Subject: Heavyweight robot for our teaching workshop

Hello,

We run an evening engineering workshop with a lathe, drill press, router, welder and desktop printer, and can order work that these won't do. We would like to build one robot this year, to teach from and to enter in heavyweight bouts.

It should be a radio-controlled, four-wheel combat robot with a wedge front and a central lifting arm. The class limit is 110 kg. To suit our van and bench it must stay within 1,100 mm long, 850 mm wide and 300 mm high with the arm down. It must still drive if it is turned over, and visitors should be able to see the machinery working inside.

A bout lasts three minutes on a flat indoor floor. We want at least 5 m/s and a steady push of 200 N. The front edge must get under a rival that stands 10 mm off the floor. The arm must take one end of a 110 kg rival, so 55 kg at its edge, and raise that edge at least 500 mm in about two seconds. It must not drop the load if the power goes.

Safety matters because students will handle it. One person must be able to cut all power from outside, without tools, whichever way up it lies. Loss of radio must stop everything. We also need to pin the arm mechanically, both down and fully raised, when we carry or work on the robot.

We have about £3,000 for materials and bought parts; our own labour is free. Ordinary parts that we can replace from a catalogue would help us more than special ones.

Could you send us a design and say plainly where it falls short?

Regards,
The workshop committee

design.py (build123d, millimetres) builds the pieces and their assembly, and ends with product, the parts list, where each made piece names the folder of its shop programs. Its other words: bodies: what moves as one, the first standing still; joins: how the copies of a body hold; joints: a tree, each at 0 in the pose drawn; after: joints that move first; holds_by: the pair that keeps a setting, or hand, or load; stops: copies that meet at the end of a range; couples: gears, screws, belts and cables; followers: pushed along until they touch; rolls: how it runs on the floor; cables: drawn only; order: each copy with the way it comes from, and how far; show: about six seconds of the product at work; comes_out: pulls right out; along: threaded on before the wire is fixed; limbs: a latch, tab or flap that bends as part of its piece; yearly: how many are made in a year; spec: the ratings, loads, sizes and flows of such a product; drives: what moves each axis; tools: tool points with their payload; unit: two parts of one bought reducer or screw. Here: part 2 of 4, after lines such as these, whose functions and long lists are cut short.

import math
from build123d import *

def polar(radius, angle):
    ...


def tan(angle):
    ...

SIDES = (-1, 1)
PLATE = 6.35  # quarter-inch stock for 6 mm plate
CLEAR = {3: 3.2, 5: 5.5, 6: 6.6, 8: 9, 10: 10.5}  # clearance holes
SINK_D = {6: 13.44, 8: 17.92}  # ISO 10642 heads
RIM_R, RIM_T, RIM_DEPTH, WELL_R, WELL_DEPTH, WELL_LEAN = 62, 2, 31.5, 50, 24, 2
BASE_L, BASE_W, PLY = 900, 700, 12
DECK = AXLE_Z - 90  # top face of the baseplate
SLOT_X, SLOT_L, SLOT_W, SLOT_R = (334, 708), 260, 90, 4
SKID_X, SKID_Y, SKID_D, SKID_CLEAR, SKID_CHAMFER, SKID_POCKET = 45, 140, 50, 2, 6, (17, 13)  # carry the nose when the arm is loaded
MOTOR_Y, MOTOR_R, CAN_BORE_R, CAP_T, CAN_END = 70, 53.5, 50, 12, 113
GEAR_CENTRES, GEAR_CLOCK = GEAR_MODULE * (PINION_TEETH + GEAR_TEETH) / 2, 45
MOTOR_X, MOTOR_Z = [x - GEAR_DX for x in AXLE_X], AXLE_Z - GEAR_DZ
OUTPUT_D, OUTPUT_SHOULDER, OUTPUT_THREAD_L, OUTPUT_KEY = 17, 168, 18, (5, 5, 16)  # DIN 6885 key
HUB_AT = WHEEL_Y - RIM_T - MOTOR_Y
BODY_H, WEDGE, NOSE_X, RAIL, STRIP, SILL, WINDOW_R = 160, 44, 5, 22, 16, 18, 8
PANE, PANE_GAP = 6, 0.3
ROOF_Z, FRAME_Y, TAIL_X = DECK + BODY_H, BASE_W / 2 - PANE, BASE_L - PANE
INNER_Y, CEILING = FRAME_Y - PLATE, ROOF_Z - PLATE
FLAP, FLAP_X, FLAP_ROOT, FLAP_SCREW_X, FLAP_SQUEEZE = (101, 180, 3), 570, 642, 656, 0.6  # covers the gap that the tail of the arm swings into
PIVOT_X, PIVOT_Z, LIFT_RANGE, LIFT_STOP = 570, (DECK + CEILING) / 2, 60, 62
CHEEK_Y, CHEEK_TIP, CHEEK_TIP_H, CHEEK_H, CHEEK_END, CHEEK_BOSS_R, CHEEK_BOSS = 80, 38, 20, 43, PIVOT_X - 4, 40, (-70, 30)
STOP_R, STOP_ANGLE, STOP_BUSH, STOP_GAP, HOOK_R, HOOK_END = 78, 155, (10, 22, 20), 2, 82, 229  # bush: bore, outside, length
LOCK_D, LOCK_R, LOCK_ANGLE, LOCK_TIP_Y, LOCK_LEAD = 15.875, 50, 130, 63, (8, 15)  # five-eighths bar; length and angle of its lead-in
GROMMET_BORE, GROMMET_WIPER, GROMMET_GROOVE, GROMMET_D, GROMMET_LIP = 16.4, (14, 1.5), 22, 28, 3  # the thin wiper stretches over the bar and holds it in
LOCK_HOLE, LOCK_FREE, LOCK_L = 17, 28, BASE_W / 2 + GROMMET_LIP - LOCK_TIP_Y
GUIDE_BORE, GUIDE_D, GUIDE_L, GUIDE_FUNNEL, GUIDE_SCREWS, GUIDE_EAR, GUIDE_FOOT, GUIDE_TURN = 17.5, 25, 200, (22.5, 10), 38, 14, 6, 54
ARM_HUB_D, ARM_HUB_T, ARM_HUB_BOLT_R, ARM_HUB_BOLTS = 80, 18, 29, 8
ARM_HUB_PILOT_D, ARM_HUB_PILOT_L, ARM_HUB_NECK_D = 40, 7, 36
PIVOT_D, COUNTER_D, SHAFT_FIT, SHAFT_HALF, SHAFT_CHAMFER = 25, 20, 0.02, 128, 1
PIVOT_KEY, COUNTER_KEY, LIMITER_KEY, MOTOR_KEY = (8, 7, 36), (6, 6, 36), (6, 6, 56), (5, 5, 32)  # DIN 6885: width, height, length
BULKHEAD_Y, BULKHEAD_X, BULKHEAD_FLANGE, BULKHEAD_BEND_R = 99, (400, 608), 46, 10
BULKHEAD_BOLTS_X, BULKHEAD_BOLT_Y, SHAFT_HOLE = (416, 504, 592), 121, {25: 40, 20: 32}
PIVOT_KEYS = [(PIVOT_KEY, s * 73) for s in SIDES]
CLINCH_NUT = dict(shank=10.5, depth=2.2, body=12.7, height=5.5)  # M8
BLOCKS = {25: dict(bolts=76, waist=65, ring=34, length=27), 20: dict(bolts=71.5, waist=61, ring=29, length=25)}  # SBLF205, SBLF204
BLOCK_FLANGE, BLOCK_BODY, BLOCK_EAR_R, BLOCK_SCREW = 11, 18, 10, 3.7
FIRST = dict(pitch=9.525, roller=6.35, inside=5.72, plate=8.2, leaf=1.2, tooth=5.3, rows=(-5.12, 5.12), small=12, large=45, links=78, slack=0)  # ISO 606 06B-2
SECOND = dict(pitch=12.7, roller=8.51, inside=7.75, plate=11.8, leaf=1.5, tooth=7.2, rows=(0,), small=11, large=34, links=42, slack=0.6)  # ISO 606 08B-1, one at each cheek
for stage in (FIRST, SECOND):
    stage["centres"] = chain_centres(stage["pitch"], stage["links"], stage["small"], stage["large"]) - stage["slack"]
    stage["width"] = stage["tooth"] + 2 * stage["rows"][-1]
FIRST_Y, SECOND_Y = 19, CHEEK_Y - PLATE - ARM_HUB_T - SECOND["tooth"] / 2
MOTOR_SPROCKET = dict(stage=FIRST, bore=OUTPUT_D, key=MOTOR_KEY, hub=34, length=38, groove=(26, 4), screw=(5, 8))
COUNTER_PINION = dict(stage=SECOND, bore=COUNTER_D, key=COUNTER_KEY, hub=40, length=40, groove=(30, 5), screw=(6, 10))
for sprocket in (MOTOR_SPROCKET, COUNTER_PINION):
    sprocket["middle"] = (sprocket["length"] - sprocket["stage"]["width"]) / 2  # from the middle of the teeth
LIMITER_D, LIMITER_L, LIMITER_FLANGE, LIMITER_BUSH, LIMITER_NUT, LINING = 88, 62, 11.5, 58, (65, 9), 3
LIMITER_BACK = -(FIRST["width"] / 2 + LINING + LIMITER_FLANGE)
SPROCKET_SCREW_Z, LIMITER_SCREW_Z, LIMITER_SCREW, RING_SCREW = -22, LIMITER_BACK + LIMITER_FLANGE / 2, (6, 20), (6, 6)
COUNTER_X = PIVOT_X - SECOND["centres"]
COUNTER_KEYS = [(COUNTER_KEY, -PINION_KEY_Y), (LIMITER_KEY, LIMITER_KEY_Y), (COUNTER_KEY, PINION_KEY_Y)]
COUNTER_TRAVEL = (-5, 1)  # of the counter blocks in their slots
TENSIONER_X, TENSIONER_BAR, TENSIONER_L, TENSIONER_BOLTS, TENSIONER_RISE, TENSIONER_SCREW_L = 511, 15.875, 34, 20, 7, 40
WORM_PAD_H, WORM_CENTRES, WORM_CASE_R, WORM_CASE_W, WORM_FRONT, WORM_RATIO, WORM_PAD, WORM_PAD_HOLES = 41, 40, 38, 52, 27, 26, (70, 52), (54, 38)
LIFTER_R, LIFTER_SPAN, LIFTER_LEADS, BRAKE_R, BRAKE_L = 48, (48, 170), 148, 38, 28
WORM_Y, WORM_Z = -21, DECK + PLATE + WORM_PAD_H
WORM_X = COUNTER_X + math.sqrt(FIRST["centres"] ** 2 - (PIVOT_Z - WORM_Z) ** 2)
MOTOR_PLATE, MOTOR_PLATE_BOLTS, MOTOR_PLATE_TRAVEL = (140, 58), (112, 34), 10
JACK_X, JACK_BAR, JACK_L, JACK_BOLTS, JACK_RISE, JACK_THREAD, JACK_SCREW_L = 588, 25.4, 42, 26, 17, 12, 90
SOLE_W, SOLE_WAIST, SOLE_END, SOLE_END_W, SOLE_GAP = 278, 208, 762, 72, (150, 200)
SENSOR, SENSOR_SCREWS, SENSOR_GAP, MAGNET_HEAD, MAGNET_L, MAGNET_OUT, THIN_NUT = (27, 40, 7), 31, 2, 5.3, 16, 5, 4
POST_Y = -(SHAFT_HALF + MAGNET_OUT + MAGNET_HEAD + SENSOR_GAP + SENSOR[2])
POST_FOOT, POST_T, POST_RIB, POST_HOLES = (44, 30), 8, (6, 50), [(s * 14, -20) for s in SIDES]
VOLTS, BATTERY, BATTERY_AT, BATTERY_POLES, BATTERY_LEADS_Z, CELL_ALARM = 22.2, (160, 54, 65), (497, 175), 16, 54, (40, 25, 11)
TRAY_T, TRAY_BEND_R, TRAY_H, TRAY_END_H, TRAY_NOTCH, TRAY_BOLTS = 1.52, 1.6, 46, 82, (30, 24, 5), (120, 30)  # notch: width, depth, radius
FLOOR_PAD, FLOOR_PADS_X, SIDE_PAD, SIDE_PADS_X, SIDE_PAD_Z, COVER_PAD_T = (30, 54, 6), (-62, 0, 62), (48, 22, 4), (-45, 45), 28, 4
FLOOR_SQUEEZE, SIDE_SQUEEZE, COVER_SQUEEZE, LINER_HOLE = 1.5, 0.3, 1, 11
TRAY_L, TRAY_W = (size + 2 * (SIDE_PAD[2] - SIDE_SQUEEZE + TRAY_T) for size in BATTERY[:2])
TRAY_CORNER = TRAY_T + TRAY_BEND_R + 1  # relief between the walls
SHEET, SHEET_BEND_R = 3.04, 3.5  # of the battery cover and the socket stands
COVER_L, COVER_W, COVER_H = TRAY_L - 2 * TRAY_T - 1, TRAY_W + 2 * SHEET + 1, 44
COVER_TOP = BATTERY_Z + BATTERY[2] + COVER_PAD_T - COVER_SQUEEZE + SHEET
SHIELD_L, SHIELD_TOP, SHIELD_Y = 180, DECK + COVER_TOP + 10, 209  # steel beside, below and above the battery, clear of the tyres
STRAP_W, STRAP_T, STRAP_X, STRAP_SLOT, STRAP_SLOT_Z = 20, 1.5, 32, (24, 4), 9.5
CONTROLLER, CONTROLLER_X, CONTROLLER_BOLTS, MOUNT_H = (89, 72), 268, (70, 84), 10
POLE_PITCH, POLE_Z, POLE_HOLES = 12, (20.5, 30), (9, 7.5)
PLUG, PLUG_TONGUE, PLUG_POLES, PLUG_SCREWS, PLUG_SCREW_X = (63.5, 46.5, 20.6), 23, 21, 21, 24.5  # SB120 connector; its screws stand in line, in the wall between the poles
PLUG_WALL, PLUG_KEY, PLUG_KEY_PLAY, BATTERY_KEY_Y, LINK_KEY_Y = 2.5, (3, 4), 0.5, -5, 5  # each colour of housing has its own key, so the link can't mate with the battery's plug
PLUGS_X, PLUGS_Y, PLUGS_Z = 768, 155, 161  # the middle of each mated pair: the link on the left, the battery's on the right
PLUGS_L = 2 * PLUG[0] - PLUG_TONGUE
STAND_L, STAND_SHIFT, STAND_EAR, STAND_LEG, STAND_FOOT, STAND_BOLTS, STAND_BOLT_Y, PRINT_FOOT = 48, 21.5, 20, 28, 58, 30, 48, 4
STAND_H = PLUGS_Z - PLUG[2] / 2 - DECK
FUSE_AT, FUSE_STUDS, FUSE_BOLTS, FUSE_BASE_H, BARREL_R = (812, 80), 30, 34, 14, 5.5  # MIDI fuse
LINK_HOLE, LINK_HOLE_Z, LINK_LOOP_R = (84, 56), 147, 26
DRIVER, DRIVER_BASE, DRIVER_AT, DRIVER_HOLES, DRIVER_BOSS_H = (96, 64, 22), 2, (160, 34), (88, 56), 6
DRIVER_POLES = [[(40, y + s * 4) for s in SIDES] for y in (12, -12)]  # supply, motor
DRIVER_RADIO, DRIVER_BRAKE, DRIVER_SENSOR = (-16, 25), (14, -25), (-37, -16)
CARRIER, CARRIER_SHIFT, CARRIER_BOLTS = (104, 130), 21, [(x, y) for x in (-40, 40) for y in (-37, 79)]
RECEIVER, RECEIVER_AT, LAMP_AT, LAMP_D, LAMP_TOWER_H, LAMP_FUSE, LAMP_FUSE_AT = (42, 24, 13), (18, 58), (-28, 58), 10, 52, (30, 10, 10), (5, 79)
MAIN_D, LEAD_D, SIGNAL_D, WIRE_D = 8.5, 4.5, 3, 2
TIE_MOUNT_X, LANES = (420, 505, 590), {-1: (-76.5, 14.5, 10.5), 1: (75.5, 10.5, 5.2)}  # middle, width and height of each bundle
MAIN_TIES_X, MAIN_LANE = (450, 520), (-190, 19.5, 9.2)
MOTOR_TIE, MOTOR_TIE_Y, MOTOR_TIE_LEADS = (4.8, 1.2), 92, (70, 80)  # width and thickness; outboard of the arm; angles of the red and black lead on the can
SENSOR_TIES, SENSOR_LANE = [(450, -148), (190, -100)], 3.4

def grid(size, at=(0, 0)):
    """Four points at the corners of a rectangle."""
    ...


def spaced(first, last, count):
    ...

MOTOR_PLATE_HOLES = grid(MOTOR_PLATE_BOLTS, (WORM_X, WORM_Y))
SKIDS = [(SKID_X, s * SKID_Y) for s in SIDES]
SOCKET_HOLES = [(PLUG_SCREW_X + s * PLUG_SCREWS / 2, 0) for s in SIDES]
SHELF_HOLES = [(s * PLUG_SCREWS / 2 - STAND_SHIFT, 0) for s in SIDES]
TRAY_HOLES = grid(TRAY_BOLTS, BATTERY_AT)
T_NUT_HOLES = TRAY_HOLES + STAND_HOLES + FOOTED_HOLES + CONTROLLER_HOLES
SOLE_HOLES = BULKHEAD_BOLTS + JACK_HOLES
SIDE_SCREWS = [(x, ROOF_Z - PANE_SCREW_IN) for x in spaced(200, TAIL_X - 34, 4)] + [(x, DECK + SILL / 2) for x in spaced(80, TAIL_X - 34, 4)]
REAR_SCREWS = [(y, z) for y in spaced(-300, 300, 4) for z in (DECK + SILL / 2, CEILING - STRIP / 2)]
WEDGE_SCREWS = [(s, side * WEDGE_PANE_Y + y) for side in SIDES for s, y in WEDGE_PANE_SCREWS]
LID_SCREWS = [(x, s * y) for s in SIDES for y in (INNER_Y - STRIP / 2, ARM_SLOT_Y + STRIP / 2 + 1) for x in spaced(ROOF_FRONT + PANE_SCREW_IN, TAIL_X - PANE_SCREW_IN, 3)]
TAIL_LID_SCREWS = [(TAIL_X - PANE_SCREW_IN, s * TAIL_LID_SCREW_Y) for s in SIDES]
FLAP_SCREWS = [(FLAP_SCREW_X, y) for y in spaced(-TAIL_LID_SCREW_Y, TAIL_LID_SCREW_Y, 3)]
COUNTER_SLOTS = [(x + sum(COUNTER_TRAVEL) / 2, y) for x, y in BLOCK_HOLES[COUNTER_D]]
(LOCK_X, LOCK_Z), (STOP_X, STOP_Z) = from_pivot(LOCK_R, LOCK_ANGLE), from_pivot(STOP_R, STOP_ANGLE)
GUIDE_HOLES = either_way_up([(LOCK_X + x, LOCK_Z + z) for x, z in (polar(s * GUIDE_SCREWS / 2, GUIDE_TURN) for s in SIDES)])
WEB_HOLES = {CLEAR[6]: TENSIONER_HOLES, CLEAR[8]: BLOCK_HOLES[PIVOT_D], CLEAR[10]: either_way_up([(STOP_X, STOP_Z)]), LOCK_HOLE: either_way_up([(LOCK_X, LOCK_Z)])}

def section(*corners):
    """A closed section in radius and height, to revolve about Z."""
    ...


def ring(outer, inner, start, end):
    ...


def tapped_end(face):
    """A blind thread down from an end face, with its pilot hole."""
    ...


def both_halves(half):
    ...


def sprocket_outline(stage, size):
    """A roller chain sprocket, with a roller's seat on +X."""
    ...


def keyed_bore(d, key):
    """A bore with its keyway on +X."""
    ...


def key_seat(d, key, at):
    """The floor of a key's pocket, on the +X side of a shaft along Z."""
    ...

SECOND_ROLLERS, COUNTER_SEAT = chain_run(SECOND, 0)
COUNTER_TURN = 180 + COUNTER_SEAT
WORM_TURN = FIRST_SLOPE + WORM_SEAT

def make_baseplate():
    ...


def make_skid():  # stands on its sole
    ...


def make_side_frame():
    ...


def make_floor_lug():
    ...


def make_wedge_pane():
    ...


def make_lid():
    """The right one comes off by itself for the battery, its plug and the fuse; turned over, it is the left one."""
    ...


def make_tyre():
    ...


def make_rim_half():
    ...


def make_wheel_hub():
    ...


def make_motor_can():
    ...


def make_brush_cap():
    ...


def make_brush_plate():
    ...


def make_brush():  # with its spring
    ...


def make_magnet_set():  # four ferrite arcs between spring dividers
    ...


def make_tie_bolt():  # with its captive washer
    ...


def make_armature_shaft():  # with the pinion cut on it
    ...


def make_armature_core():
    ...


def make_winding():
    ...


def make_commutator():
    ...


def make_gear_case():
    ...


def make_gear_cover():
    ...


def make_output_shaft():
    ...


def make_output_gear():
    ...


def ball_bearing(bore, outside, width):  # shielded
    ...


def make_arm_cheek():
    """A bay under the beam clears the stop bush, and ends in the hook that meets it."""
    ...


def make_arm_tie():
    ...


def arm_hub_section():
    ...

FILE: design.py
def make_arm_hub():
    with BuildPart() as part:
        revolve(section(*arm_hub_section()), Axis.Z)
        extrude(keyed_bore(PIVOT_D, PIVOT_KEY), ARM_HUB_D, both=True, mode=Mode.SUBTRACT)
        with PolarLocations(ARM_HUB_BOLT_R, ARM_HUB_BOLTS):
            Hole(10 / 2)
    return part.part


def keyed_shaft(d, keys):
    with BuildPart() as part:
        Cylinder((d - SHAFT_FIT) / 2, 2 * SHAFT_HALF)
        chamfer(part.edges().filter_by(GeomType.CIRCLE), SHAFT_CHAMFER)
        for key, y in keys:
            extrude(key_seat(d, key, -y), d, mode=Mode.SUBTRACT)
    return part.part


def make_pivot_shaft():
    shaft = keyed_shaft(PIVOT_D, PIVOT_KEYS)
    with BuildPart() as part:
        add(shaft)
        revolve(tapped_end(SHAFT_HALF), Axis.Z, mode=Mode.SUBTRACT)
    return part.part


def make_countershaft():
    return keyed_shaft(COUNTER_D, COUNTER_KEYS)


def make_locking_bar():
    r, (run, angle), c = LOCK_D / 2, LOCK_LEAD, SHAFT_CHAMFER
    with BuildPart() as part:
        revolve(section((0, 0), (r - c, 0), (r, -c), (r, run - LOCK_L), (r - run * tan(angle), -LOCK_L), (0, -LOCK_L)), Axis.Z)
        revolve(tapped_end(0), Axis.Z, mode=Mode.SUBTRACT)
    return part.part


def make_lock_knob():
    with BuildPart() as part:
        with BuildSketch(Plane.XZ) as sketch:
            Polygon(*shank(8, 12), (4, 0), (10, 0), (9, 12), (16, 14), (16, 23), (0, 23), align=None)
            fillet(sketch.vertices().group_by(Axis.X)[-1], 3)
        revolve(axis=Axis.Z)
    return part.part


def make_grommet():  # a tapered lip snaps through the pane
    bore, groove, lip = GROMMET_BORE / 2, GROMMET_GROOVE / 2, GROMMET_LIP
    with BuildPart() as part:
        with BuildSketch(Plane.XZ) as sketch:
            Polygon(
                (bore, lip), (GROMMET_D / 2, lip), (GROMMET_D / 2, 0), (groove, 0), (groove, -PANE), (groove + lip / 2, -PANE), (groove - lip / 2, -PANE - lip), (bore, -PANE - lip), align=None
            )
            fillet(sketch.vertices().group_by(Axis.Y)[-1].sort_by(Axis.X)[-1], lip - 1)
        revolve(axis=Axis.Z)
        revolve(ring(bore, GROMMET_WIPER[0] / 2, lip - GROMMET_WIPER[1], lip), Axis.Z)
    return part.part


def make_lock_guide():  # leads the bar from the grommet to its hole in the bulkhead
    bore, outside, (mouth, funnel) = GUIDE_BORE / 2, GUIDE_D / 2, GUIDE_FUNNEL
    with BuildPart() as part:
        with BuildSketch():
            SlotCenterToCenter(GUIDE_SCREWS, GUIDE_EAR)
            with GridLocations(GUIDE_SCREWS, 0, 2, 1):
                Circle(CLEAR[5] / 2, mode=Mode.SUBTRACT)
        extrude(amount=GUIDE_FOOT)
        revolve(section((0, 0), (outside + 1.5, 0), (outside + 1.5, GUIDE_FOOT), (outside, 4 * GUIDE_FOOT), (outside, GUIDE_L), (0, GUIDE_L)), Axis.Z)
        revolve(section((0, 0), (bore, 0), (bore, GUIDE_L - funnel), (mouth / 2, GUIDE_L), (0, GUIDE_L)), Axis.Z, mode=Mode.SUBTRACT)
    return part.part


# Lifter drive
def web_openings():
    """The shafts' holes, and the slots that a counter block slides in."""
    with BuildSketch() as sketch:
        for x, d in ((PIVOT_X, PIVOT_D), (COUNTER_X, COUNTER_D)):
            with Locations((x, 0)):
                Circle(SHAFT_HOLE[d] / 2)
        with Locations(COUNTER_SLOTS):
            SlotCenterToCenter(COUNTER_TRAVEL[1] - COUNTER_TRAVEL[0], CLEAR[8])
    return sketch.sketch


def make_bulkhead():
    """The web lies in XY with its outer face at z = 0; the flanges stand toward +Z."""
    half = (CEILING - DECK) / 2
    with BuildPart() as part:
        with BuildSketch(Plane.YZ.offset(BULKHEAD_X[0])):
            with BuildLine():
                FilletPolyline((-half, BULKHEAD_FLANGE - PLATE), (-half, -PLATE), (half, -PLATE), (half, BULKHEAD_FLANGE - PLATE), radius=BULKHEAD_BEND_R + PLATE)
                offset(amount=PLATE, side=Side.LEFT)
            make_face()
        extrude(amount=BULKHEAD_X[1] - BULKHEAD_X[0])
        extrude(web_openings(), -PLATE, mode=Mode.SUBTRACT)
        for d, places in (*WEB_HOLES.items(), (5, GUIDE_HOLES)):
            with Locations(places):
                Hole(d / 2)
        with BuildSketch(Plane.XZ):
            with Locations([(x, BULKHEAD_BOLT_Y - BULKHEAD_Y) for x in BULKHEAD_BOLTS_X]):
                Circle(CLINCH_NUT["shank"] / 2)
        extrude(amount=half, both=True, mode=Mode.SUBTRACT)
    return part.part


def make_sole_plate():  # closes the first chain's pull in steel, from the lifter motor to the bulkheads, and shields the battery from below
    front, back = BULKHEAD_X
    with BuildPart() as part:
        with BuildSketch() as sketch:
            with Locations((front, -SOLE_W / 2)):
                Rectangle(back - front, SOLE_W / 2 + SHIELD_Y, align=(Align.MIN, Align.MIN))
            with Locations((front, 0)):
                Rectangle(*SOLE_GAP, align=(Align.MIN, Align.CENTER), mode=Mode.SUBTRACT)
            Polygon((back, -SOLE_WAIST / 2), *[(SOLE_END, WORM_Y + s * SOLE_END_W / 2) for s in SIDES], (back, SOLE_WAIST / 2), align=None)
            fillet(sketch.vertices(), WINDOW_R)
            with Locations(TRAY_HOLES):  # clears the tee nuts' flanges
                Circle(T_NUTS[5]["flange"] / 2 + 1, mode=Mode.SUBTRACT)
            with Locations(MOTOR_PLATE_HOLES):
                SlotCenterToCenter(MOTOR_PLATE_TRAVEL, CLEAR[8], mode=Mode.SUBTRACT)
        extrude(amount=-PLATE)
        with Locations([Plane((x, y, -PLATE), z_dir=(0, 0, -1)) for x, y in SOLE_HOLES]):
            CounterSinkHole(CLEAR[8] / 2, SINK_D[8] / 2, counter_sink_angle=90)
    return part.part


def make_motor_plate():
    with BuildPart() as part:
        with BuildSketch():
            RectangleRounded(*MOTOR_PLATE, 6)
            with Locations(grid(MOTOR_PLATE_BOLTS)):
                Circle(8 / 2, mode=Mode.SUBTRACT)
        extrude(amount=-PLATE)
        with Locations(grid(WORM_PAD_HOLES)):
            CounterSinkHole(CLEAR[6] / 2, SINK_D[6] / 2, counter_sink_angle=90)
    return part.part


def make_jack_block():  # its screw tensions the first chain and takes its pull off the slots
    with BuildPart() as part:
        Box(JACK_BAR, JACK_L, JACK_BAR, align=(Align.CENTER, Align.CENTER, Align.MIN))
        with Locations([(0, s * JACK_BOLTS / 2) for s in SIDES]):
            Hole(8 / 2)
        with Locations(Plane((JACK_BAR / 2, 0, JACK_RISE), z_dir=(1, 0, 0))):
            CounterBoreHole(8 / 2, CLEAR[8] / 2, JACK_BAR - JACK_THREAD)
    return part.part


def make_tensioner_block():  # its screw pushes a counter block along its slots, and so tensions a second chain
    with BuildPart() as part:
        Box(TENSIONER_BAR, TENSIONER_L, TENSIONER_BAR, align=(Align.CENTER, Align.CENTER, Align.MIN))
        with Locations([(0, s * TENSIONER_BOLTS / 2) for s in SIDES] + [Plane((0, 0, TENSIONER_RISE), z_dir=(1, 0, 0))]):
            Hole(6 / 2)
    return part.part


def make_sensor_post():
    axis = PIVOT_Z - DECK
    with BuildPart() as part:
        with BuildSketch() as sketch:
            Rectangle(*POST_FOOT, align=(Align.CENTER, Align.MAX))
            fillet(sketch.vertices().group_by(Axis.Y)[0], 4)
            with Locations(POST_HOLES):
                Circle(CLEAR[5] / 2, mode=Mode.SUBTRACT)
        extrude(amount=PRINT_FOOT)
        Box(SENSOR[0], POST_T, axis + SENSOR[1] / 2 + 2, align=(Align.CENTER, Align.MAX, Align.MIN))
        with BuildSketch(Plane.YZ):
            Polygon((-POST_T, PRINT_FOOT), (-POST_T, POST_RIB[1]), (-POST_FOOT[1], PRINT_FOOT), align=None)
        extrude(amount=POST_RIB[0] / 2, both=True)
        with BuildSketch(Plane.XZ):
            with Locations([(0, axis + s * SENSOR_SCREWS / 2) for s in SIDES]):
                Circle(2.3 / 2)
        extrude(amount=POST_T, mode=Mode.SUBTRACT)
    return part.part


def make_angle_sensor():
    with BuildPart() as part:
        with BuildSketch():
            RectangleRounded(*SENSOR[:2], 8)
            with Locations([(0, s * SENSOR_SCREWS / 2) for s in SIDES]):
                Circle(CLEAR[3] / 2, mode=Mode.SUBTRACT)
        extrude(amount=SENSOR[2])
        with Locations((-SENSOR[0] / 2, 0, SENSOR[2] / 2)):
            Cylinder(SIGNAL_D / 2 + 0.25, 10, rotation=(0, 90, 0), mode=Mode.SUBTRACT)
    return part.part


def ball_track(d, gap):
    """The inner ring of an insert bearing, with its row of balls."""
    r = BLOCKS[d]["ring"] / 2 + gap
    return [(r, 0), (r, 5 - gap), (r + 4, 5 - gap), (r + 4, 12 + gap), (r, 12 + gap), (r, BLOCKS[d]["length"])]


def flange_block(d):
    size = BLOCKS[d]
    waist = size["waist"] / 2
    flank = math.degrees(math.asin((waist - BLOCK_EAR_R) / (size["bolts"] / 2)))
    ear = polar(BLOCK_EAR_R, flank)
    with BuildPart() as part:
        with BuildSketch():
            with Locations([(0, s * size["bolts"] / 2) for s in SIDES]):
                Circle(BLOCK_EAR_R)
            Circle(waist)
            for s in SIDES:
                Polygon(*[(u, s * v) for u, v in both_halves([polar(waist, flank), (ear[0], size["bolts"] / 2 + ear[1])])], align=None)
        extrude(amount=BLOCK_FLANGE)
        Cylinder(waist - 4, BLOCK_BODY, align=(Align.CENTER, Align.CENTER, Align.MIN))
        fillet(part.edges().sort_by(Axis.Z)[-1], 2)
        revolve(section((0, 0), *ball_track(d, 0.05), (0, size["length"])), Axis.Z, mode=Mode.SUBTRACT)
        with Locations([(0, s * size["bolts"] / 2) for s in SIDES]):
            Hole(CLEAR[8] / 2)
    return part.part


def insert_ring(d):
    length = BLOCKS[d]["length"]
    with BuildPart() as part:
        revolve(section((d / 2, 0), *ball_track(d, 0), (d / 2, length)), Axis.Z)
        with BuildSketch(Plane.YZ):
            with Locations((0, length - BLOCK_SCREW)):
                Circle(6 / 2)
        extrude(amount=d, mode=Mode.SUBTRACT)
    return part.part


def toothed_rim(stage, size):
    """A row of teeth for each strand about z = 0, on a drum that the chain's plates clear."""
    outline = sprocket_outline(stage, size)
    with BuildPart() as part:
        for row in stage["rows"]:
            extrude(Pos(0, 0, row) * outline, stage["tooth"] / 2, both=True)
        Cylinder(math.floor(stage["pitch"] / 2 / tan(180 / stage[size]) - stage["plate"] / 2 - 0.5), stage["width"])
    return part.part


def hub_sprocket(stage, bore, key, hub, length, groove, screw, middle):
    """Teeth about z = 0, the hub toward -Z; the set screw lies opposite the key."""
    rim, face = toothed_rim(stage, "small"), -stage["width"] / 2
    with BuildPart() as part:
        add(rim)
        revolve(ring(groove[0] / 2, 0, face - groove[1], face), Axis.Z)
        revolve(ring(hub / 2, 0, -middle - length / 2, face - groove[1]), Axis.Z)
        extrude(keyed_bore(bore, key), length, both=True, mode=Mode.SUBTRACT)
        with BuildSketch(Plane.YZ):
            with Locations((0, SPROCKET_SCREW_Z)):
                Circle(screw[0] / 2)
        extrude(amount=-hub, mode=Mode.SUBTRACT)
    return part.part


def make_torque_limiter():
    """A nut and a disc spring press two linings onto the counter wheel, which lies about z = 0."""
    r, bush, face, back = LIMITER_D / 2, LIMITER_BUSH / 2, FIRST["width"] / 2, LIMITER_BACK
    plate, spring = face + LINING + 5, face + LINING + 12
    with BuildPart() as part:
        revolve(ring(r, 0, back, -face - LINING), Axis.Z)
        revolve(section((0, -face - LINING), (r - 1, -face - LINING), (r - 1, -face), (bush, -face), (bush, face), (r - 1, face), (r - 1, face + LINING), (0, face + LINING)), Axis.Z)
        revolve(section((0, face + LINING), (r, face + LINING), (r, plate), (r - 3, plate), (r - 3, plate + 3), (bush, spring), (0, spring)), Axis.Z)
        extrude(hexagon(LIMITER_NUT[0], spring), LIMITER_NUT[1])
        revolve(ring(bush - 3, 0, spring, back + LIMITER_L), Axis.Z)
        extrude(keyed_bore(COUNTER_D, LIMITER_KEY), LIMITER_L, both=True, mode=Mode.SUBTRACT)
        with BuildSketch(Plane.YZ):
            with Locations((0, LIMITER_SCREW_Z)):
                Circle(LIMITER_SCREW[0] / 2)
        extrude(amount=-r, mode=Mode.SUBTRACT)
    return part.part


def make_counter_wheel():
    rim = toothed_rim(FIRST, "large")
    with BuildPart() as part:
        add(rim)
        Hole(LIMITER_BUSH / 2 + 0.03)
    return part.part


def make_plate_wheel():
    with BuildPart() as part:
        extrude(sprocket_outline(SECOND, "large"), SECOND["tooth"] / 2, both=True)
        Hole(ARM_HUB_PILOT_D / 2 + 0.05)
        with PolarLocations(ARM_HUB_BOLT_R, 4, start_angle=45):
            Hole(CLEAR[10] / 2)
    return part.part


def roller_chain(stage, rollers):
    links = list(zip(rollers, rollers[1:] + rollers[:1]))
    half, leaf = stage["inside"] / 2, stage["leaf"]
    with BuildPart() as part:
        with BuildSketch():
            with Locations(rollers):
                Circle(stage["roller"] / 2)
        extrude(amount=stage["rows"][-1] + half + 1.5 * leaf, both=True)
        for layer in (0, 1):
            with BuildSketch(mode=Mode.PRIVATE) as leaves:
                for a, b in links[layer::2]:
                    SlotCenterPoint((a + b) / 2, b, stage["plate"] - 1.2 * layer)
            for z in [row + s * (half + (layer + 0.5) * leaf) for row in stage["rows"] for s in SIDES]:
                extrude(Pos(0, 0, z - leaf / 2) * leaves.sketch, leaf)
    return part.part


def make_worm_case():
    """The output lies along Y through the origin, and the worm along X above it."""
    worm = Plane.YZ.shift_origin((0, 0, WORM_CENTRES))
    with BuildPart() as part:
        Cylinder(WORM_CASE_R, WORM_CASE_W, rotation=(90, 0, 0))
        fillet(part.edges().filter_by(GeomType.CIRCLE), 5)
        Cylinder(20, WORM_CASE_W + 3, rotation=(90, 0, 0))
        with BuildSketch(Plane.XY.offset(-WORM_PAD_H)):
            RectangleRounded(*WORM_PAD, 6)
        extrude(amount=20)
        with BuildSketch(worm.offset(-WORM_FRONT)):
            Circle(21)
        extrude(amount=WORM_FRONT + LIFTER_SPAN[0])
        with BuildSketch(worm.offset(LIFTER_SPAN[0])):
            Circle(LIFTER_R)
        extrude(amount=-8)
        Cylinder(WORM_CENTRES - 6, 24, rotation=(90, 0, 0), mode=Mode.SUBTRACT)
        with BuildSketch(Plane.XZ.offset(WORM_CASE_W / 2)):
            Circle(OUTPUT_D / 2 + 0.02)
        extrude(amount=-2 * WORM_CASE_W, mode=Mode.SUBTRACT)
        for start, end, radius in ((3 - WORM_FRONT, LIFTER_SPAN[0], 6.02), (-16, 16, 11)):
            with BuildSketch(worm.offset(start)):
                Circle(radius)
            extrude(amount=end - start, mode=Mode.SUBTRACT)
        with Locations([(x, y, -WORM_PAD_H) for x, y in grid(WORM_PAD_HOLES)]):
            Hole(6 / 2, depth=14)
    return part.part


def make_worm_wheel():  # with the output shaft, along Z; its teeth are left plain
    key = FIRST_Y - WORM_Y + MOTOR_SPROCKET["middle"]
    end = key + MOTOR_SPROCKET["length"] / 2
    r, wheel = OUTPUT_D / 2 - 0.01, WORM_CENTRES - 8.5
    with BuildPart() as part:
        revolve(section((0, 1 - WORM_CASE_W / 2), (r, 1 - WORM_CASE_W / 2), (r, -11.9), (16, -11.9), (16, -9), (wheel, -9), (wheel, 9), (16, 9), (16, 11.9), (r, 11.9), (r, end - 0.5), (r - 0.5, end), (0, end)), Axis.Z)
        extrude(key_seat(OUTPUT_D, MOTOR_KEY, key), r, mode=Mode.SUBTRACT)
    return part.part


def make_lifter_motor():  # can, magnets and end shield, along Z
    start, end = LIFTER_SPAN
    with BuildPart() as part:
        revolve(section((LIFTER_R - 4, start), (LIFTER_R, start), (LIFTER_R, end - 4), (LIFTER_R - 4, end), (0, end), (0, end - 3), (6.02, end - 3), (6.02, end - 12), (LIFTER_R - 4, end - 12), (LIFTER_R - 4, end - 42), (35, end - 42), (35, start + 16), (LIFTER_R - 4, start + 16)), Axis.Z)
        with Locations([(LIFTER_R, s * 4, LIFTER_LEADS) for s in SIDES]):
            Cylinder(LEAD_D / 2 + 0.25, 16, rotation=(0, 90, 0), mode=Mode.SUBTRACT)
    return part.part


def make_lifter_brake():  # its springs hold the armature until its coil is fed; its inside is left undrawn
    start = LIFTER_SPAN[1]
    with BuildPart() as part:
        revolve(ring(BRAKE_R, 0, start, start + BRAKE_L), Axis.Z)
        fillet(part.edges().sort_by(Axis.Z)[-1], 4)
        with Locations((BRAKE_R, 0, start + BRAKE_L / 2)):
            Cylinder(SIGNAL_D / 2 + 0.25, 12, rotation=(0, 90, 0), mode=Mode.SUBTRACT)
    return part.part


def make_lifter_armature():  # with the worm, along Z; its thread is left plain
    start, end = LIFTER_SPAN
    with BuildPart() as part:
        revolve(section((0, 3.1 - WORM_FRONT), (6, 3.1 - WORM_FRONT), (6, -15), (8, -15), (8, 15), (6, 15), (6, start + 5), (28, start + 5), (34.3, start + 16), (34.3, end - 44), (28, end - 33), (15, end - 33), (15, end - 14), (6, end - 14), (6, end - 3.1), (0, end - 3.1)), Axis.Z)
    return part.part


# Electrics
def make_battery_tray():
    """The side walls are low, so that a hand can grip the pack; the end walls are notched for its leads."""
    with BuildPart() as part:
        Box(TRAY_L, TRAY_W, TRAY_END_H, align=(Align.CENTER, Align.CENTER, Align.MIN))
        fillet(part.edges().group_by(Axis.Z)[0], TRAY_BEND_R + TRAY_T)
        offset(amount=-TRAY_T, openings=part.faces().sort_by(Axis.Z)[-1])
        with Locations(grid((TRAY_L, TRAY_W))):
            Box(2 * TRAY_CORNER, 2 * TRAY_CORNER, 3 * TRAY_END_H, mode=Mode.SUBTRACT)
        with BuildSketch(Plane.XZ):
            with Locations((0, TRAY_H)):
                Rectangle(TRAY_L - 2 * TRAY_CORNER, TRAY_END_H, align=(Align.CENTER, Align.MIN))
            with Locations([(s * STRAP_X, STRAP_SLOT_Z) for s in SIDES]):
                SlotOverall(*STRAP_SLOT)
        extrude(amount=TRAY_W, both=True, mode=Mode.SUBTRACT)
        with BuildSketch(Plane.YZ):
            with Locations((0, TRAY_END_H)):
                RectangleRounded(TRAY_NOTCH[0], 2 * TRAY_NOTCH[1], TRAY_NOTCH[2])
        extrude(amount=TRAY_L, both=True, mode=Mode.SUBTRACT)
        with Locations(grid(TRAY_BOLTS)):
            Hole(CLEAR[5] / 2)
    return part.part


def make_tray_liner():
    """Stands twice as high as the tray's screw heads, which lie in its holes."""
    with BuildPart() as part:
        with BuildSketch():
            RectangleRounded(*BATTERY[:2], SLOT_R)
            with Locations(grid(TRAY_BOLTS)):
                Circle(LINER_HOLE / 2, mode=Mode.SUBTRACT)
        extrude(amount=PANE)
    return part.part


def make_battery_cover():
    """A channel over the pack and the tray's side walls, with its top at z = 0."""
    with BuildPart() as part:
        with BuildSketch(Plane.YZ):
            with BuildLine():
                FilletPolyline(*both_halves([(COVER_W / 2, -COVER_H), (COVER_W / 2, 0)]), radius=SHEET_BEND_R + SHEET)
                offset(amount=SHEET, side=Side.LEFT)
            make_face()
        extrude(amount=COVER_L / 2, both=True)
    return part.part


def pad(length, width, thickness):
    with BuildPart() as part:
        with BuildSketch():
            RectangleRounded(length, width, 2)
        extrude(amount=thickness)
    return part.part


def make_floor_pad():
    return pad(*FLOOR_PAD)


def make_side_pad():
    return pad(*SIDE_PAD)


def make_cover_pad():
    return pad(*BATTERY[:2], COVER_PAD_T)


def make_battery():
    with BuildPart() as part:
        Box(*BATTERY, align=(Align.CENTER, Align.CENTER, Align.MIN))
        fillet(part.edges().filter_by(Axis.X), 3)
        with Locations([(BATTERY[0] / 2, s * BATTERY_POLES / 2, BATTERY_LEADS_Z) for s in SIDES]):
            Cylinder(MAIN_D / 2 + 0.25, 12, rotation=(0, 90, 0), mode=Mode.SUBTRACT)
        with Locations((-BATTERY[0] / 2, 0, BATTERY_LEADS_Z)):
            Cylinder(SIGNAL_D / 2 + 0.25, 12, rotation=(0, 90, 0), mode=Mode.SUBTRACT)
    return part.part


def make_cell_alarm():
    with BuildPart() as part:
        Box(*CELL_ALARM, align=(Align.CENTER, Align.CENTER, Align.MIN))
        fillet(part.edges().filter_by(Axis.Z), 2)
        with Locations((-CELL_ALARM[0] / 2, 0, CELL_ALARM[2] / 2)):
            Cylinder(SIGNAL_D / 2 + 0.25, 10, rotation=(0, 90, 0), mode=Mode.SUBTRACT)
    return part.part


def make_battery_strap():
    """Passes under the pack, out through a slot in each wall, and closes on itself over the cover."""
    slot = STRAP_SLOT_Z + STRAP_SLOT[1] / 2
    with BuildPart() as part:
        with BuildSketch(Plane.YZ):
            with BuildLine():
                inside = both_halves([(TRAY_W / 2, slot), (TRAY_W / 2, slot + STRAP_T), (COVER_W / 2, COVER_TOP - COVER_H), (COVER_W / 2, COVER_TOP)])
                Polyline(*inside, close=True)
            loop = make_face()
            offset(amount=STRAP_T)
            add(loop, mode=Mode.SUBTRACT)
        extrude(amount=STRAP_W / 2, both=True)
    return part.part


def connector(length, tongue, key_y):
    """An SB120 housing from its cable end along X, lying on z = 0."""
    mouth, play, low = length if tongue else length - PLUG_TONGUE, PLUG_KEY_PLAY * tongue, (Align.MIN, Align.CENTER, Align.MIN)
    with BuildPart() as part:
        Box(length, PLUG[1], PLUG[2], align=(Align.MIN, Align.CENTER, Align.MIN))
        chamfer(part.edges().filter_by(Axis.X), 1.5)
        with Locations((mouth, 0, PLUG[2] / 2)):
            Box(PLUG_TONGUE, *[size - 2 * PLUG_WALL - 0.1 * tongue for size in PLUG[1:]], align=(Align.MIN, Align.CENTER, Align.CENTER), mode=Mode.ADD if tongue else Mode.SUBTRACT)
        with Locations((mouth, -key_y if tongue else key_y, PLUG_WALL)):
            Box(PLUG_TONGUE, PLUG_KEY[0] + 2 * play, PLUG_KEY[1] + play, align=low, mode=Mode.SUBTRACT if tongue else Mode.ADD)
        with Locations([(0, s * PLUG_POLES / 2, PLUG[2] / 2) for s in SIDES]):
            Cylinder(MAIN_D / 2 + 0.25, 20, rotation=(0, 90, 0), mode=Mode.SUBTRACT)
        if not tongue:
            with Locations(SOCKET_HOLES):
                Hole(CLEAR[5] / 2)
    return part.part


def make_socket():
    return connector(PLUG[0], False, BATTERY_KEY_Y)


def make_battery_plug():
    return connector(PLUG[0] - PLUG_TONGUE, True, BATTERY_KEY_Y)


def make_link_socket():
    return connector(PLUG[0], False, LINK_KEY_Y)


def make_link():
    """A plug whose two poles are bridged by a loop of cable, wide enough for two fingers."""
    plug, pole, r = connector(PLUG[0] - PLUG_TONGUE, True, LINK_KEY_Y), PLUG_POLES / 2, LINK_LOOP_R
    flare = math.degrees(math.acos((r + pole) / (2 * r)))
    with BuildPart() as part:
        add(plug)
        with BuildLine(Plane.XY.offset(PLUG[2] / 2)):
            run = Line((12, pole), (0, pole))
            for turn in (-flare, 180 + 2 * flare, -flare):
                run = JernArc(run @ 1, run % 1, r, turn)
            Line((0, -pole), (12, -pole))
        with BuildSketch(Plane.YZ.offset(12)):
            with Locations((pole, PLUG[2] / 2)):
                Circle(MAIN_D / 2)
        sweep()
    return part.part


def shelf_ear():
    """Carries the socket's outer screw, past the end of the shelf."""
    with BuildSketch() as sketch:
        with Locations((-STAND_SHIFT, 0)):
            SlotCenterToCenter(PLUG_SCREWS, STAND_EAR)
    return sketch.sketch

def make_socket_stand():
    """A Z of sheet: the shelf lies about the origin with its top at z = 0, and the leg and foot are toward +Y."""
    leg, sole = STAND_LEG + SHEET / 2, SHEET / 2 - STAND_H
    with BuildPart() as part:
        with BuildSketch(Plane.YZ):
            with BuildLine():
                FilletPolyline((-PLUG[1] / 2, -SHEET / 2), (leg, -SHEET / 2), (leg, sole), (STAND_FOOT, sole), radius=SHEET_BEND_R + SHEET / 2)
            trace(line_width=SHEET)
        extrude(amount=STAND_L / 2, both=True)
        extrude(shelf_ear(), -SHEET)
        with Locations(SHELF_HOLES):
            Hole(5 / 2)
        with Locations([(s * STAND_BOLTS / 2, STAND_BOLT_Y) for s in SIDES]):
            Hole(CLEAR[5] / 2)
    return part.part


def make_fuse_holder():
    with BuildPart() as part:
        with BuildSketch():
            SlotOverall(FUSE_BOLTS + 14, 14, rotation=90)
            with Locations([(0, s * FUSE_BOLTS / 2) for s in SIDES]):
                Circle(CLEAR[5] / 2, mode=Mode.SUBTRACT)
        extrude(amount=PRINT_FOOT)
        with BuildSketch():
            RectangleRounded(FUSE_STUDS + 18, 20, 3)
        extrude(amount=FUSE_BASE_H)
        with Locations((0, 0, FUSE_BASE_H)):
            Box(15, 20, 8, mode=Mode.SUBTRACT)
        with Locations([(s * FUSE_STUDS / 2, 0, FUSE_BASE_H) for s in SIDES]):
            Hole(5 / 2, depth=11)
    return part.part


def make_fuse():
    with BuildPart() as part:
        with BuildSketch():
            RectangleRounded(FUSE_STUDS + 11, 12, 2)
            with Locations([(s * FUSE_STUDS / 2, 0) for s in SIDES]):
                Circle(CLEAR[5] / 2, mode=Mode.SUBTRACT)
        extrude(amount=0.8)
        Box(14, 12, 7)
    return part.part


def make_ring_lug():
    with BuildPart() as part:
        with BuildSketch():
            with Locations((3, 0)):
                SlotOverall(17, 11)
            Circle(CLEAR[5] / 2, mode=Mode.SUBTRACT)
        extrude(amount=1.5)
        with Locations((15, 0, BARREL_R)):
            Cylinder(BARREL_R, 14, rotation=(0, 90, 0))
        with Locations((17, 0, BARREL_R)):
            Cylinder(MAIN_D / 2 + 0.25, 10, rotation=(0, 90, 0), mode=Mode.SUBTRACT)
    return part.part


def make_controller_sink():
    with BuildPart() as part:
        with BuildSketch():
            RectangleRounded(CONTROLLER[0], CONTROLLER_BOLTS[1] + 13, 4)
            with Locations(grid(CONTROLLER_BOLTS)):
                Circle(CLEAR[5] / 2, mode=Mode.SUBTRACT)
        extrude(amount=3)
        with BuildSketch():
            with GridLocations(0, (CONTROLLER[1] - 2) / 10, 1, 11):
                Rectangle(CONTROLLER[0], 2)
        extrude(amount=10)
        with Locations((0, 0, 11.5)):
            Box(*CONTROLLER, 3)
    return part.part


def make_controller_board():
    with BuildPart() as part:
        with Locations((0, 0, 13)):
            Box(*CONTROLLER, 1.6, align=(Align.CENTER, Align.CENTER, Align.MIN))
    return part.part


def make_controller_head():
    """Terminal row, capacitors, fan and radio socket, standing on the controller's board."""
    low = (Align.CENTER, Align.CENTER, Align.MIN)
    with BuildPart() as part:
        with Locations((0, 0, 14.6)):
            Box(CONTROLLER[0] - 8, 6, 1.5, align=low)
            with Locations((CONTROLLER[0] / 2 - 8, 0)):
                Box(16, 6 * POLE_PITCH, 22, align=low)
            with Locations((19, 0)):
                Box(4, CONTROLLER[1] - 8, 1.5, align=low)
                with GridLocations(0, 17, 1, 4):
                    Cylinder(7, 22, align=low)
            with Locations((-12, 0)):
                Box(40, 40, 20, align=low)
            with Locations((5 - CONTROLLER[0] / 2, 0)):
                Box(10, 20, 11, align=low)
        with BuildSketch(Plane.XY.offset(34.6)):
            with Locations((-12, 0)):
                Circle(18.5)
                Circle(8, mode=Mode.SUBTRACT)
                with PolarLocations(12, 7):
                    Rectangle(16, 3, rotation=30, mode=Mode.SUBTRACT)
        extrude(amount=-10, mode=Mode.SUBTRACT)
        poles = spaced(-2.5 * POLE_PITCH, 2.5 * POLE_PITCH, 6)
        for z, d in zip(POLE_Z, POLE_HOLES):
            with Locations([(CONTROLLER[0] / 2, y, z) for y in poles]):
                Cylinder(d / 2, 16, rotation=(0, 90, 0), mode=Mode.SUBTRACT)
        with Locations([(CONTROLLER[0] / 2 - 8, y, 36.6) for y in poles]):
            Hole(3.5, depth=1.5)
        with Locations((-CONTROLLER[0] / 2, 0, POLE_Z[0])):
            Cylinder(SIGNAL_D / 2 + 0.25, 10, rotation=(0, 90, 0), mode=Mode.SUBTRACT)
    return part.part


def make_lifter_controller():
    """A cased unit on a flange, with its terminals, sockets and blade fuse on top."""
    length, width, top = DRIVER
    with BuildPart() as part:
        with BuildSketch():
            RectangleRounded(length, width, 3)
            with Locations(grid(DRIVER_HOLES)):
                Circle(CLEAR[3] / 2, mode=Mode.SUBTRACT)
        extrude(amount=DRIVER_BASE)
        with BuildSketch():
            RectangleRounded(length, width - 20, 3)
            RectangleRounded(length - 20, width, 3)
        extrude(amount=top)
        with Locations((-8, 0, top)):
            with GridLocations(6, 0, 7, 1):
                Box(3, width / 2, 8, mode=Mode.SUBTRACT)
        with Locations((24, 0, top)):
            Box(5, 19, 12)
        with Locations([(x, y, top) for pair in DRIVER_POLES for x, y in pair]):
            Hole(LEAD_D / 2 + 0.25, depth=6)
        with Locations([(x, y, top) for x, y in (DRIVER_RADIO, DRIVER_BRAKE, DRIVER_SENSOR)]):
            Hole(SIGNAL_D / 2 + 0.25, depth=6)
    return part.part


def make_lamp_fuse():  # in its holder
    with BuildPart() as part:
        Box(*LAMP_FUSE, align=(Align.CENTER, Align.CENTER, Align.MIN))
        chamfer(part.edges().filter_by(Axis.X), 1.5)
        with Locations([(s * LAMP_FUSE[0] / 2, 0, LAMP_FUSE[2] / 2) for s in SIDES]):
            Cylinder(WIRE_D / 2 + 0.25, 10, rotation=(0, 90, 0), mode=Mode.SUBTRACT)
    return part.part


def make_carrier():
    low = (Align.CENTER, Align.CENTER, Align.MIN)
    with BuildPart() as part:
        with BuildSketch():
            with Locations((0, CARRIER_SHIFT)):
                RectangleRounded(*CARRIER, 6)
            RectangleRounded(DRIVER_HOLES[0] - 16, DRIVER_HOLES[1] - 12, 6, mode=Mode.SUBTRACT)
            with Locations(CARRIER_BOLTS):
                Circle(CLEAR[5] / 2, mode=Mode.SUBTRACT)
        extrude(amount=PRINT_FOOT)
        with Locations((0, 0, PRINT_FOOT)):
            with Locations(grid(DRIVER_HOLES)):
                Cylinder(3.75, DRIVER_BOSS_H, align=low)
            with Locations(RECEIVER_AT):
                Box(RECEIVER[0] + 4.6, RECEIVER[1] + 4.6, 3, align=low)
                Box(RECEIVER[0] + 0.6, RECEIVER[1] + 0.6, 3, align=low, mode=Mode.SUBTRACT)
            with Locations(LAMP_AT):
                Cylinder(LAMP_D / 2 + 3, LAMP_TOWER_H - PRINT_FOOT, align=low)
                Cylinder(LAMP_D / 2 + 0.1, LAMP_TOWER_H, align=low, mode=Mode.SUBTRACT)
                with Locations((0, LAMP_D / 2, 0)):
                    Box(6, LAMP_D, LAMP_TOWER_H - 16, align=low, mode=Mode.SUBTRACT)
        with Locations([(x, y, PRINT_FOOT + DRIVER_BOSS_H) for x, y in grid(DRIVER_HOLES)]):
            Hole(2.3 / 2, depth=9)
    return part.part


def make_receiver():
    with BuildPart() as part:
        Box(*RECEIVER, align=(Align.CENTER, Align.CENTER, Align.MIN))
        fillet(part.edges().filter_by(Axis.Z), 2)
        with Locations((-RECEIVER[0] / 2 + 5, RECEIVER[1] / 2 - 5, RECEIVER[2])):
            Cylinder(1.25, 45, align=(Align.CENTER, Align.CENTER, Align.MIN))
        with Locations([(RECEIVER[0] / 2 - 6, s * 5, RECEIVER[2]) for s in SIDES]):
            Hole(SIGNAL_D / 2 + 0.25, depth=5)
    return part.part


def make_power_lamp():
    with BuildPart() as part:
        with BuildSketch(Plane.XZ) as sketch:
            Polygon((0, -9), (LAMP_D / 2, -9), (LAMP_D / 2, 0), (7.5, 0), (7.5, 2), (5.5, 2), (5.5, 9), (0, 9), align=None)
            fillet(sketch.vertices().group_by(Axis.Y)[-1].sort_by(Axis.X)[-1], 5)
        revolve(axis=Axis.Z)
    return part.part


def cable_tie(width, height):
    """A tie round a bundle, on its adhesive mount."""
    with BuildPart() as part:
        with BuildSketch(Plane.YZ):
            with Locations((0, 1 + height / 2)):
                RectangleRounded(width + 2.4, height + 2, 2)
                RectangleRounded(width, height, 1, mode=Mode.SUBTRACT)
        extrude(amount=2.4, both=True)
        Box(19, width + 6, 1, align=(Align.CENTER, Align.CENTER, Align.MIN))
    return part.part


def make_motor_cable_tie():  # holds the two main leads on a rear motor's can
    r, (red, black) = MAIN_D / 2, MOTOR_TIE_LEADS
    lean = math.degrees(math.acos((MOTOR_R - r) / (MOTOR_R + r)))
    wrap = lean + (black - red) / 2
    with BuildPart() as part:
        with BuildSketch(Plane.XZ):
            with BuildLine():
                arcs = [
                    CenterArc(polar(MOTOR_R + r, red), r, red - lean, wrap),
                    CenterArc(polar(MOTOR_R + r, black), r, black + lean - wrap, wrap),
                    CenterArc((0, 0), MOTOR_R, black + lean, 360 - 2 * wrap),
                ]
                for arc, following in zip(arcs, arcs[1:] + arcs[:1]):
                    Line(arc @ 1, following @ 0)
            loop = make_face()
            offset(amount=MOTOR_TIE[1])
            add(loop, mode=Mode.SUBTRACT)
        extrude(amount=MOTOR_TIE[0] / 2, both=True)
    return part.part


# Standard parts
HEXAGON = {5: (8, 3.5), 6: (10, 4), 8: (13, 5.3), 10: (16, 6.4), 12: (18, 7.5)}  # across flats, height of a bolt's head
LOCK_NUT = {6: (5.2, 7), 8: (6.8, 9.2), 10: (8.4, 11.4), 12: (10.8, 14.4)}  # height of the hexagon, and in all
BUTTON = {5: (9.5, 2.75, 3), 6: (10.5, 3.3, 4), 8: (14, 4.4, 5), 10: (17.5, 5.5, 6)}  # head, its height, key
CAP = {5: (8.5, 4), 8: (13, 6)}  # head, key
WASHER_T = {6: 1.6, 8: 2}  # ISO 7093
T_NUTS = {5: dict(barrel=6.5, length=8, flange=17, t=1.2), 8: dict(barrel=10, length=11, flange=22, t=1.6)}
PLAIN_WASHER = {6: (6.4, 12, 1.6), 8: (8.4, 16, 1.6), 10: (10.5, 20, 2), 12: (13, 24, 2.5)}  # ISO 7089


def hexagon(across, at):
    with BuildSketch(Plane.XY.offset(at)) as sketch:
        RegularPolygon(across / 2, 6, major_radius=False)
    return sketch.sketch


def shank(d, length):
    return [(0, -length), (d / 2 - 0.6, -length), (d / 2, 0.6 - length)]


def hex_bolt(d, length):
    with BuildPart() as part:
        revolve(section(*shank(d, length), (d / 2, 0), (0, 0)), Axis.Z)
        extrude(hexagon(HEXAGON[d][0], 0), HEXAGON[d][1])
    return part.part


def plain_nut(d, height=None):
    with BuildPart() as part:
        extrude(hexagon(HEXAGON[d][0], 0), height or LOCK_NUT[d][0])
        Hole(d / 2)
    return part.part


def lock_nut(d):
    (across, _), (body, height) = HEXAGON[d], LOCK_NUT[d]
    with BuildPart() as part:
        extrude(hexagon(across, 0), body)
        revolve(section((0, body), (0.47 * across, body), (0.4 * across, height), (0, height)), Axis.Z)
        Hole(d / 2)
    return part.part


def tee_nut(d):  # its four prongs, which bite into the wood, are left off
    size = T_NUTS[d]
    with BuildPart() as part:
        revolve(ring(size["flange"] / 2, d / 2, -size["t"], 0), Axis.Z)
        revolve(ring(size["barrel"] / 2, d / 2, 0, size["length"]), Axis.Z)
    return part.part


def make_clinch_nut():  # its knurl is left off
    with BuildPart() as part:
        revolve(ring(CLINCH_NUT["shank"] / 2, 8 / 2, -CLINCH_NUT["depth"], 0), Axis.Z)
        revolve(ring(CLINCH_NUT["body"] / 2, 8 / 2, 0, CLINCH_NUT["height"]), Axis.Z)
    return part.part


def make_stop_bush():  # rubber between two steel sleeves, of which the inner one is clamped
    bore, outside, length = STOP_BUSH
    with BuildPart() as part:
        revolve(ring(bore / 2 + 2, bore / 2 + 0.05, 0, length), Axis.Z)
        revolve(ring(outside / 2, bore / 2 + 2, 1, length - 1), Axis.Z)
    return part.part


def washer(bore, outside, thickness):
    with BuildPart() as part:
        revolve(ring(outside / 2, bore / 2, 0, thickness), Axis.Z)
    return part.part


def round_head(d, length, head, height, key):
    with BuildPart() as part:
        with BuildSketch(Plane.XZ):
            with BuildLine():
                Polyline((0.2 * head, height), (0, height), *shank(d, length), (d / 2, 0), (head / 2, 0), (head / 2, 0.15 * height))
                RadiusArc((head / 2, 0.15 * height), (0.2 * head, height), -0.55 * head)
            make_face()
        revolve(axis=Axis.Z)
        extrude(hexagon(key, height), -0.6 * height, mode=Mode.SUBTRACT)
    return part.part


def button_screw(d, length):
    return round_head(d, length, *BUTTON[d])


def tapping_screw(length):
    return round_head(2.9, length, 5.5, 2.4, 1.8)


def cap_screw(d, length):
    head, key = CAP[d]
    with BuildPart() as part:
        revolve(section(*shank(d, length), (d / 2, 0), (head / 2, 0), (head / 2, d), (0, d)), Axis.Z)
        extrude(hexagon(key, d), -0.55 * d, mode=Mode.SUBTRACT)
    return part.part


def sunk_screw(d, length):
    with BuildPart() as part:
        revolve(section(*shank(d, length), (d / 2, (d - SINK_D[d]) / 2), (SINK_D[d] / 2, 0), (0, 0)), Axis.Z)
        extrude(hexagon(d / 2 + 1, 0), -0.43 * d, mode=Mode.SUBTRACT)
    return part.part


def set_screw(d, length):
    with BuildPart() as part:
        revolve(section(*shank(d, length), (d / 2, 0), (0, 0)), Axis.Z)
        extrude(hexagon(d / 2, 0), -0.39 * length, mode=Mode.SUBTRACT)
    return part.part


def parallel_key(d, key):
    """Drawn in its place on a shaft along Z."""
    with BuildPart() as part:
        extrude(key_seat(d, key, 0), key[1])
    return part.part


# Places
def upright(x, y, z, turn=0):
    """Stands a flat piece up as seen from the left: its Y is up and its Z points left."""
    return Pos(x, y, z) * Rot(90, 0, 0) * Rot(0, 0, turn)


def outward(x, y, z, side):
    """Its Z points out of that side, so far from the middle."""
    return Pos(x, side * y, z) * Rot(-90 * side, 0, 0)


def around(places, radius, count, height, start=0):
    return [place * Rot(0, 0, start + 360 * k / count) * Pos(radius, 0, height) for place in places for k in range(count)]


def at(points, height, plane=Location()):
    return [plane * Pos(x, y, height) for x, y in points]


def against(shaft, screw, z):
    """A set screw that comes from -X, with its tip on a shaft along Z."""
    return Pos((SHAFT_FIT - shaft) / 2 - screw[1], 0, z) * Rot(0, -90, 0)


FLIP = Rot(180, 0, 0)
DRIVES = {"front left": (0, -1), "front right": (0, 1), "rear left": (1, -1), "rear right": (1, 1)}
CANS = [Pos(MOTOR_X[k], s * MOTOR_Y, MOTOR_Z) * Rot(0, 0, 90 + 90 * s) * Rot(90, 0, 0) for k, s in DRIVES.values()]
CASES = [outward(MOTOR_X[k], MOTOR_Y, MOTOR_Z, s) * Rot(0, 0, -s * GEAR_CLOCK) for k, s in DRIVES.values()]
OUTPUTS = [case * Pos(GEAR_CENTRES, 0, 0) for case in CASES]
HUBS = [output * Pos(0, 0, HUB_AT) for output in OUTPUTS]
WHEELS = [hub * Pos(0, 0, RIM_T) for hub in HUBS]
WEDGE_FACE = Pos(NOSE_X, 0, DECK) * Rot(0, -WEDGE, 0)
ROOF_FACE, TAIL_FACE = Pos(0, 0, ROOF_Z), Plane.YZ.offset(TAIL_X).location
UNDERSIDE = DECK - PLY
SOLE, SKID_SEAT = UNDERSIDE - PLATE, SKID_CLEAR + SKID_POCKET[1]
PANE_SEATS = [
    *[outward(x, FRAME_Y + PANE, z, s) for s in SIDES for x, z in SIDE_SCREWS],
    *at(REAR_SCREWS, PANE, TAIL_FACE), *at(WEDGE_SCREWS, PANE, WEDGE_FACE), *at(LID_SCREWS + TAIL_LID_SCREWS, PANE, ROOF_FACE),
]
FLAP_SEATS = at(FLAP_SCREWS, PANE + FLAP[2] - FLAP_SQUEEZE, ROOF_FACE)
ARM_HUBS = [outward(PIVOT_X, CHEEK_Y - PLATE, PIVOT_Z, s) for s in SIDES]
BULKHEADS = [outward(0, BULKHEAD_Y, PIVOT_Z, s) for s in SIDES]
BLOCK_SEATS = {d: [bulkhead * Pos(x, 0) for bulkhead in BULKHEADS] for x, d in ((PIVOT_X, PIVOT_D), (COUNTER_X, COUNTER_D))}
CLINCH_SEATS = [p for s in SIDES for x in BULKHEAD_BOLTS_X for p in (Pos(x, s * BULKHEAD_BOLT_Y, DECK + PLATE), Pos(x, s * BULKHEAD_BOLT_Y, CEILING - PLATE) * FLIP)]
STOP_SEATS = [outward(STOP_X, BULKHEAD_Y - PLATE, STOP_Z, s) * FLIP for s in SIDES]
STOP_WASHER = PLAIN_WASHER[10][2]
TENSIONER_AXES = [bulkhead * Pos(0, 0, TENSIONER_RISE) * Rot(0, 90, 0) for bulkhead in BULKHEADS]
MOTOR_SPROCKET_SEAT, LIMITER_SEAT = upright(WORM_X, FIRST_Y, WORM_Z, WORM_TURN), upright(COUNTER_X, FIRST_Y, PIVOT_Z, COUNTER_TURN)
PINION_SEATS = [upright(COUNTER_X, -SECOND_Y, PIVOT_Z, COUNTER_TURN) * FLIP, upright(COUNTER_X, SECOND_Y, PIVOT_Z, COUNTER_TURN)]
JACK_AXIS = Pos(0, WORM_Y, DECK + JACK_RISE)
SENSOR_SEAT, SHAFT_END = outward(PIVOT_X, POST_Y, PIVOT_Z, 1), outward(PIVOT_X, SHAFT_HALF, PIVOT_Z, -1)
LOCK_SEAT, GUIDE_SEAT = outward(LOCK_X, BASE_W / 2, LOCK_Z, -1), upright(LOCK_X, -BULKHEAD_Y, LOCK_Z, GUIDE_TURN)
WORM_AXIS = Pos(WORM_X, WORM_Y, WORM_Z + WORM_CENTRES) * Rot(0, 90, 0)
TRAY_FLOOR, CONTROLLER_FOOT, CARRIER_FOOT = Pos(*BATTERY_AT, DECK), Pos(CONTROLLER_X, 0, DECK + MOUNT_H), Pos(*DRIVER_AT, DECK)
PAD_SEATS = [
    TRAY_FLOOR * Rot(0, 0, turn) * upright(x, TRAY_T + SIDE_PAD[2] - size / 2, SIDE_PAD_Z)
    for turn, size, places in ((0, TRAY_W, SIDE_PADS_X), (180, TRAY_W, SIDE_PADS_X), (90, TRAY_L, (0,)), (270, TRAY_L, (0,)))
    for x in places
]
DRIVER_Z = DECK + PRINT_FOOT + DRIVER_BOSS_H
SOCKETS = [Pos(PLUGS_X + s * PLUGS_L / 2, s * PLUGS_Y, DECK + STAND_H) * Rot(0, 0, 90 + 90 * s) for s in (1, -1)]  # the battery's, the link's
PLUGGED = Pos(PLUGS_L, 0) * Rot(0, 0, 180)
FUSE_POSTS = [Pos(*FUSE_AT, DECK + FUSE_BASE_H + 0.8) * Rot(0, 0, a) * Pos(FUSE_STUDS / 2, 0) for a in (0, 180)]

if __name__ == "__main__":
    tyre, rim, wheel_hub, can, cap, case, cover = make_tyre(), make_rim_half(), make_wheel_hub(), make_motor_can(), make_brush_cap(), make_gear_case(), make_gear_cover()
    magnets, brush_plate, brush, tie_bolt = make_magnet_set(), make_brush_plate(), make_brush(), make_tie_bolt()
    armature, core, winding, commutator = make_armature_shaft(), make_armature_core(), make_winding(), make_commutator()
    output_shaft, output_gear, wheel_key = make_output_shaft(), make_output_gear(), parallel_key(OUTPUT_D, OUTPUT_KEY)
    b6200, b6202, b6001, b6004 = ball_bearing(10, 30, 9), ball_bearing(15, 35, 11), ball_bearing(12, 28, 8), ball_bearing(20, 42, 12)
    side_frame, wedge_pane, lug, bulkhead = make_side_frame(), make_wedge_pane(), make_floor_lug(), make_bulkhead()
    cheek, tie, arm_hub, pivot_key, counter_key = make_arm_cheek(), make_arm_tie(), make_arm_hub(), parallel_key(PIVOT_D, PIVOT_KEY), parallel_key(COUNTER_D, COUNTER_KEY)
    blocks, rings = {d: flange_block(d) for d in BLOCKS}, {d: insert_ring(d) for d in BLOCKS}
    pinion, plate_wheel, second_chain = hub_sprocket(**COUNTER_PINION), make_plate_wheel(), roller_chain(SECOND, SECOND_ROLLERS)
    skid, lid, tensioner, stop_bush, clinch_nut = make_skid(), make_lid(), make_tensioner_block(), make_stop_bush(), make_clinch_nut()
    floor_pad, side_pad, strap, stand, ring_lug = make_floor_pad(), make_side_pad(), make_battery_strap(), make_socket_stand(), make_ring_lug()
    rubber_mount, ties, main_tie, sensor_tie = washer(5.2, 12, MOUNT_H), {s: cable_tie(*LANES[s][1:]) for s in SIDES}, cable_tie(*MAIN_LANE[1:]), cable_tie(SENSOR_LANE, SENSOR_LANE)
    motor_tie = make_motor_cable_tie()
    nut, wide_washer, t_nut = {d: lock_nut(d) for d in LOCK_NUT}, {d: washer(d + 0.4, 3 * d, WASHER_T[d]) for d in WASHER_T}, {d: tee_nut(d) for d in T_NUTS}
    plain_washer, grub, pinion_grub, jam_nut = {d: washer(*size) for d, size in PLAIN_WASHER.items()}, set_screw(*RING_SCREW), set_screw(*COUNTER_PINION["screw"]), plain_nut(6)
    bolt = {size: hex_bolt(*size) for size in ((6, 40), (8, MAGNET_L), (8, 25), (8, 30), (8, JACK_SCREW_L), (10, 45))}
    button = {size: button_screw(*size) for size in ((5, 12), (5, 16), (5, 25), (6, 14), (6, 16), (6, 20), (8, 30), (10, 20))}
    sunk, capped = {size: sunk_screw(*size) for size in ((6, 14), (6, 16), (8, 20), (8, 35))}, {size: cap_screw(*size) for size in ((5, 12), (5, 25), (8, 25))}
    tapper = {n: tapping_screw(n) for n in (9.5, 13)}
    assembly = Compound(children=[
        Pos(0, 0, DECK) * make_baseplate(),  # Baseplate-1
        *[p * t_nut[5] for p in at(T_NUT_HOLES, UNDERSIDE)],  # Tee nut
        *[p * FLIP * t_nut[8] for p in at(SKIDS, DECK)],  # Skid nut
        *[p * skid for p in at(SKIDS, SKID_CLEAR)],  # Skid
        *[p * FLIP * plain_washer[8] for p in at(SKIDS, SKID_SEAT)],  # Skid washer
        *[p * FLIP * capped[8, 25] for p in at(SKIDS, SKID_SEAT - PLAIN_WASHER[8][2])],  # Skid screw
        *[p * can for p in CANS],  # Motor can
        *[p * cap for p in CASES],  # Brush cap
        *[p * brush_plate for p in CASES],  # Brush plate
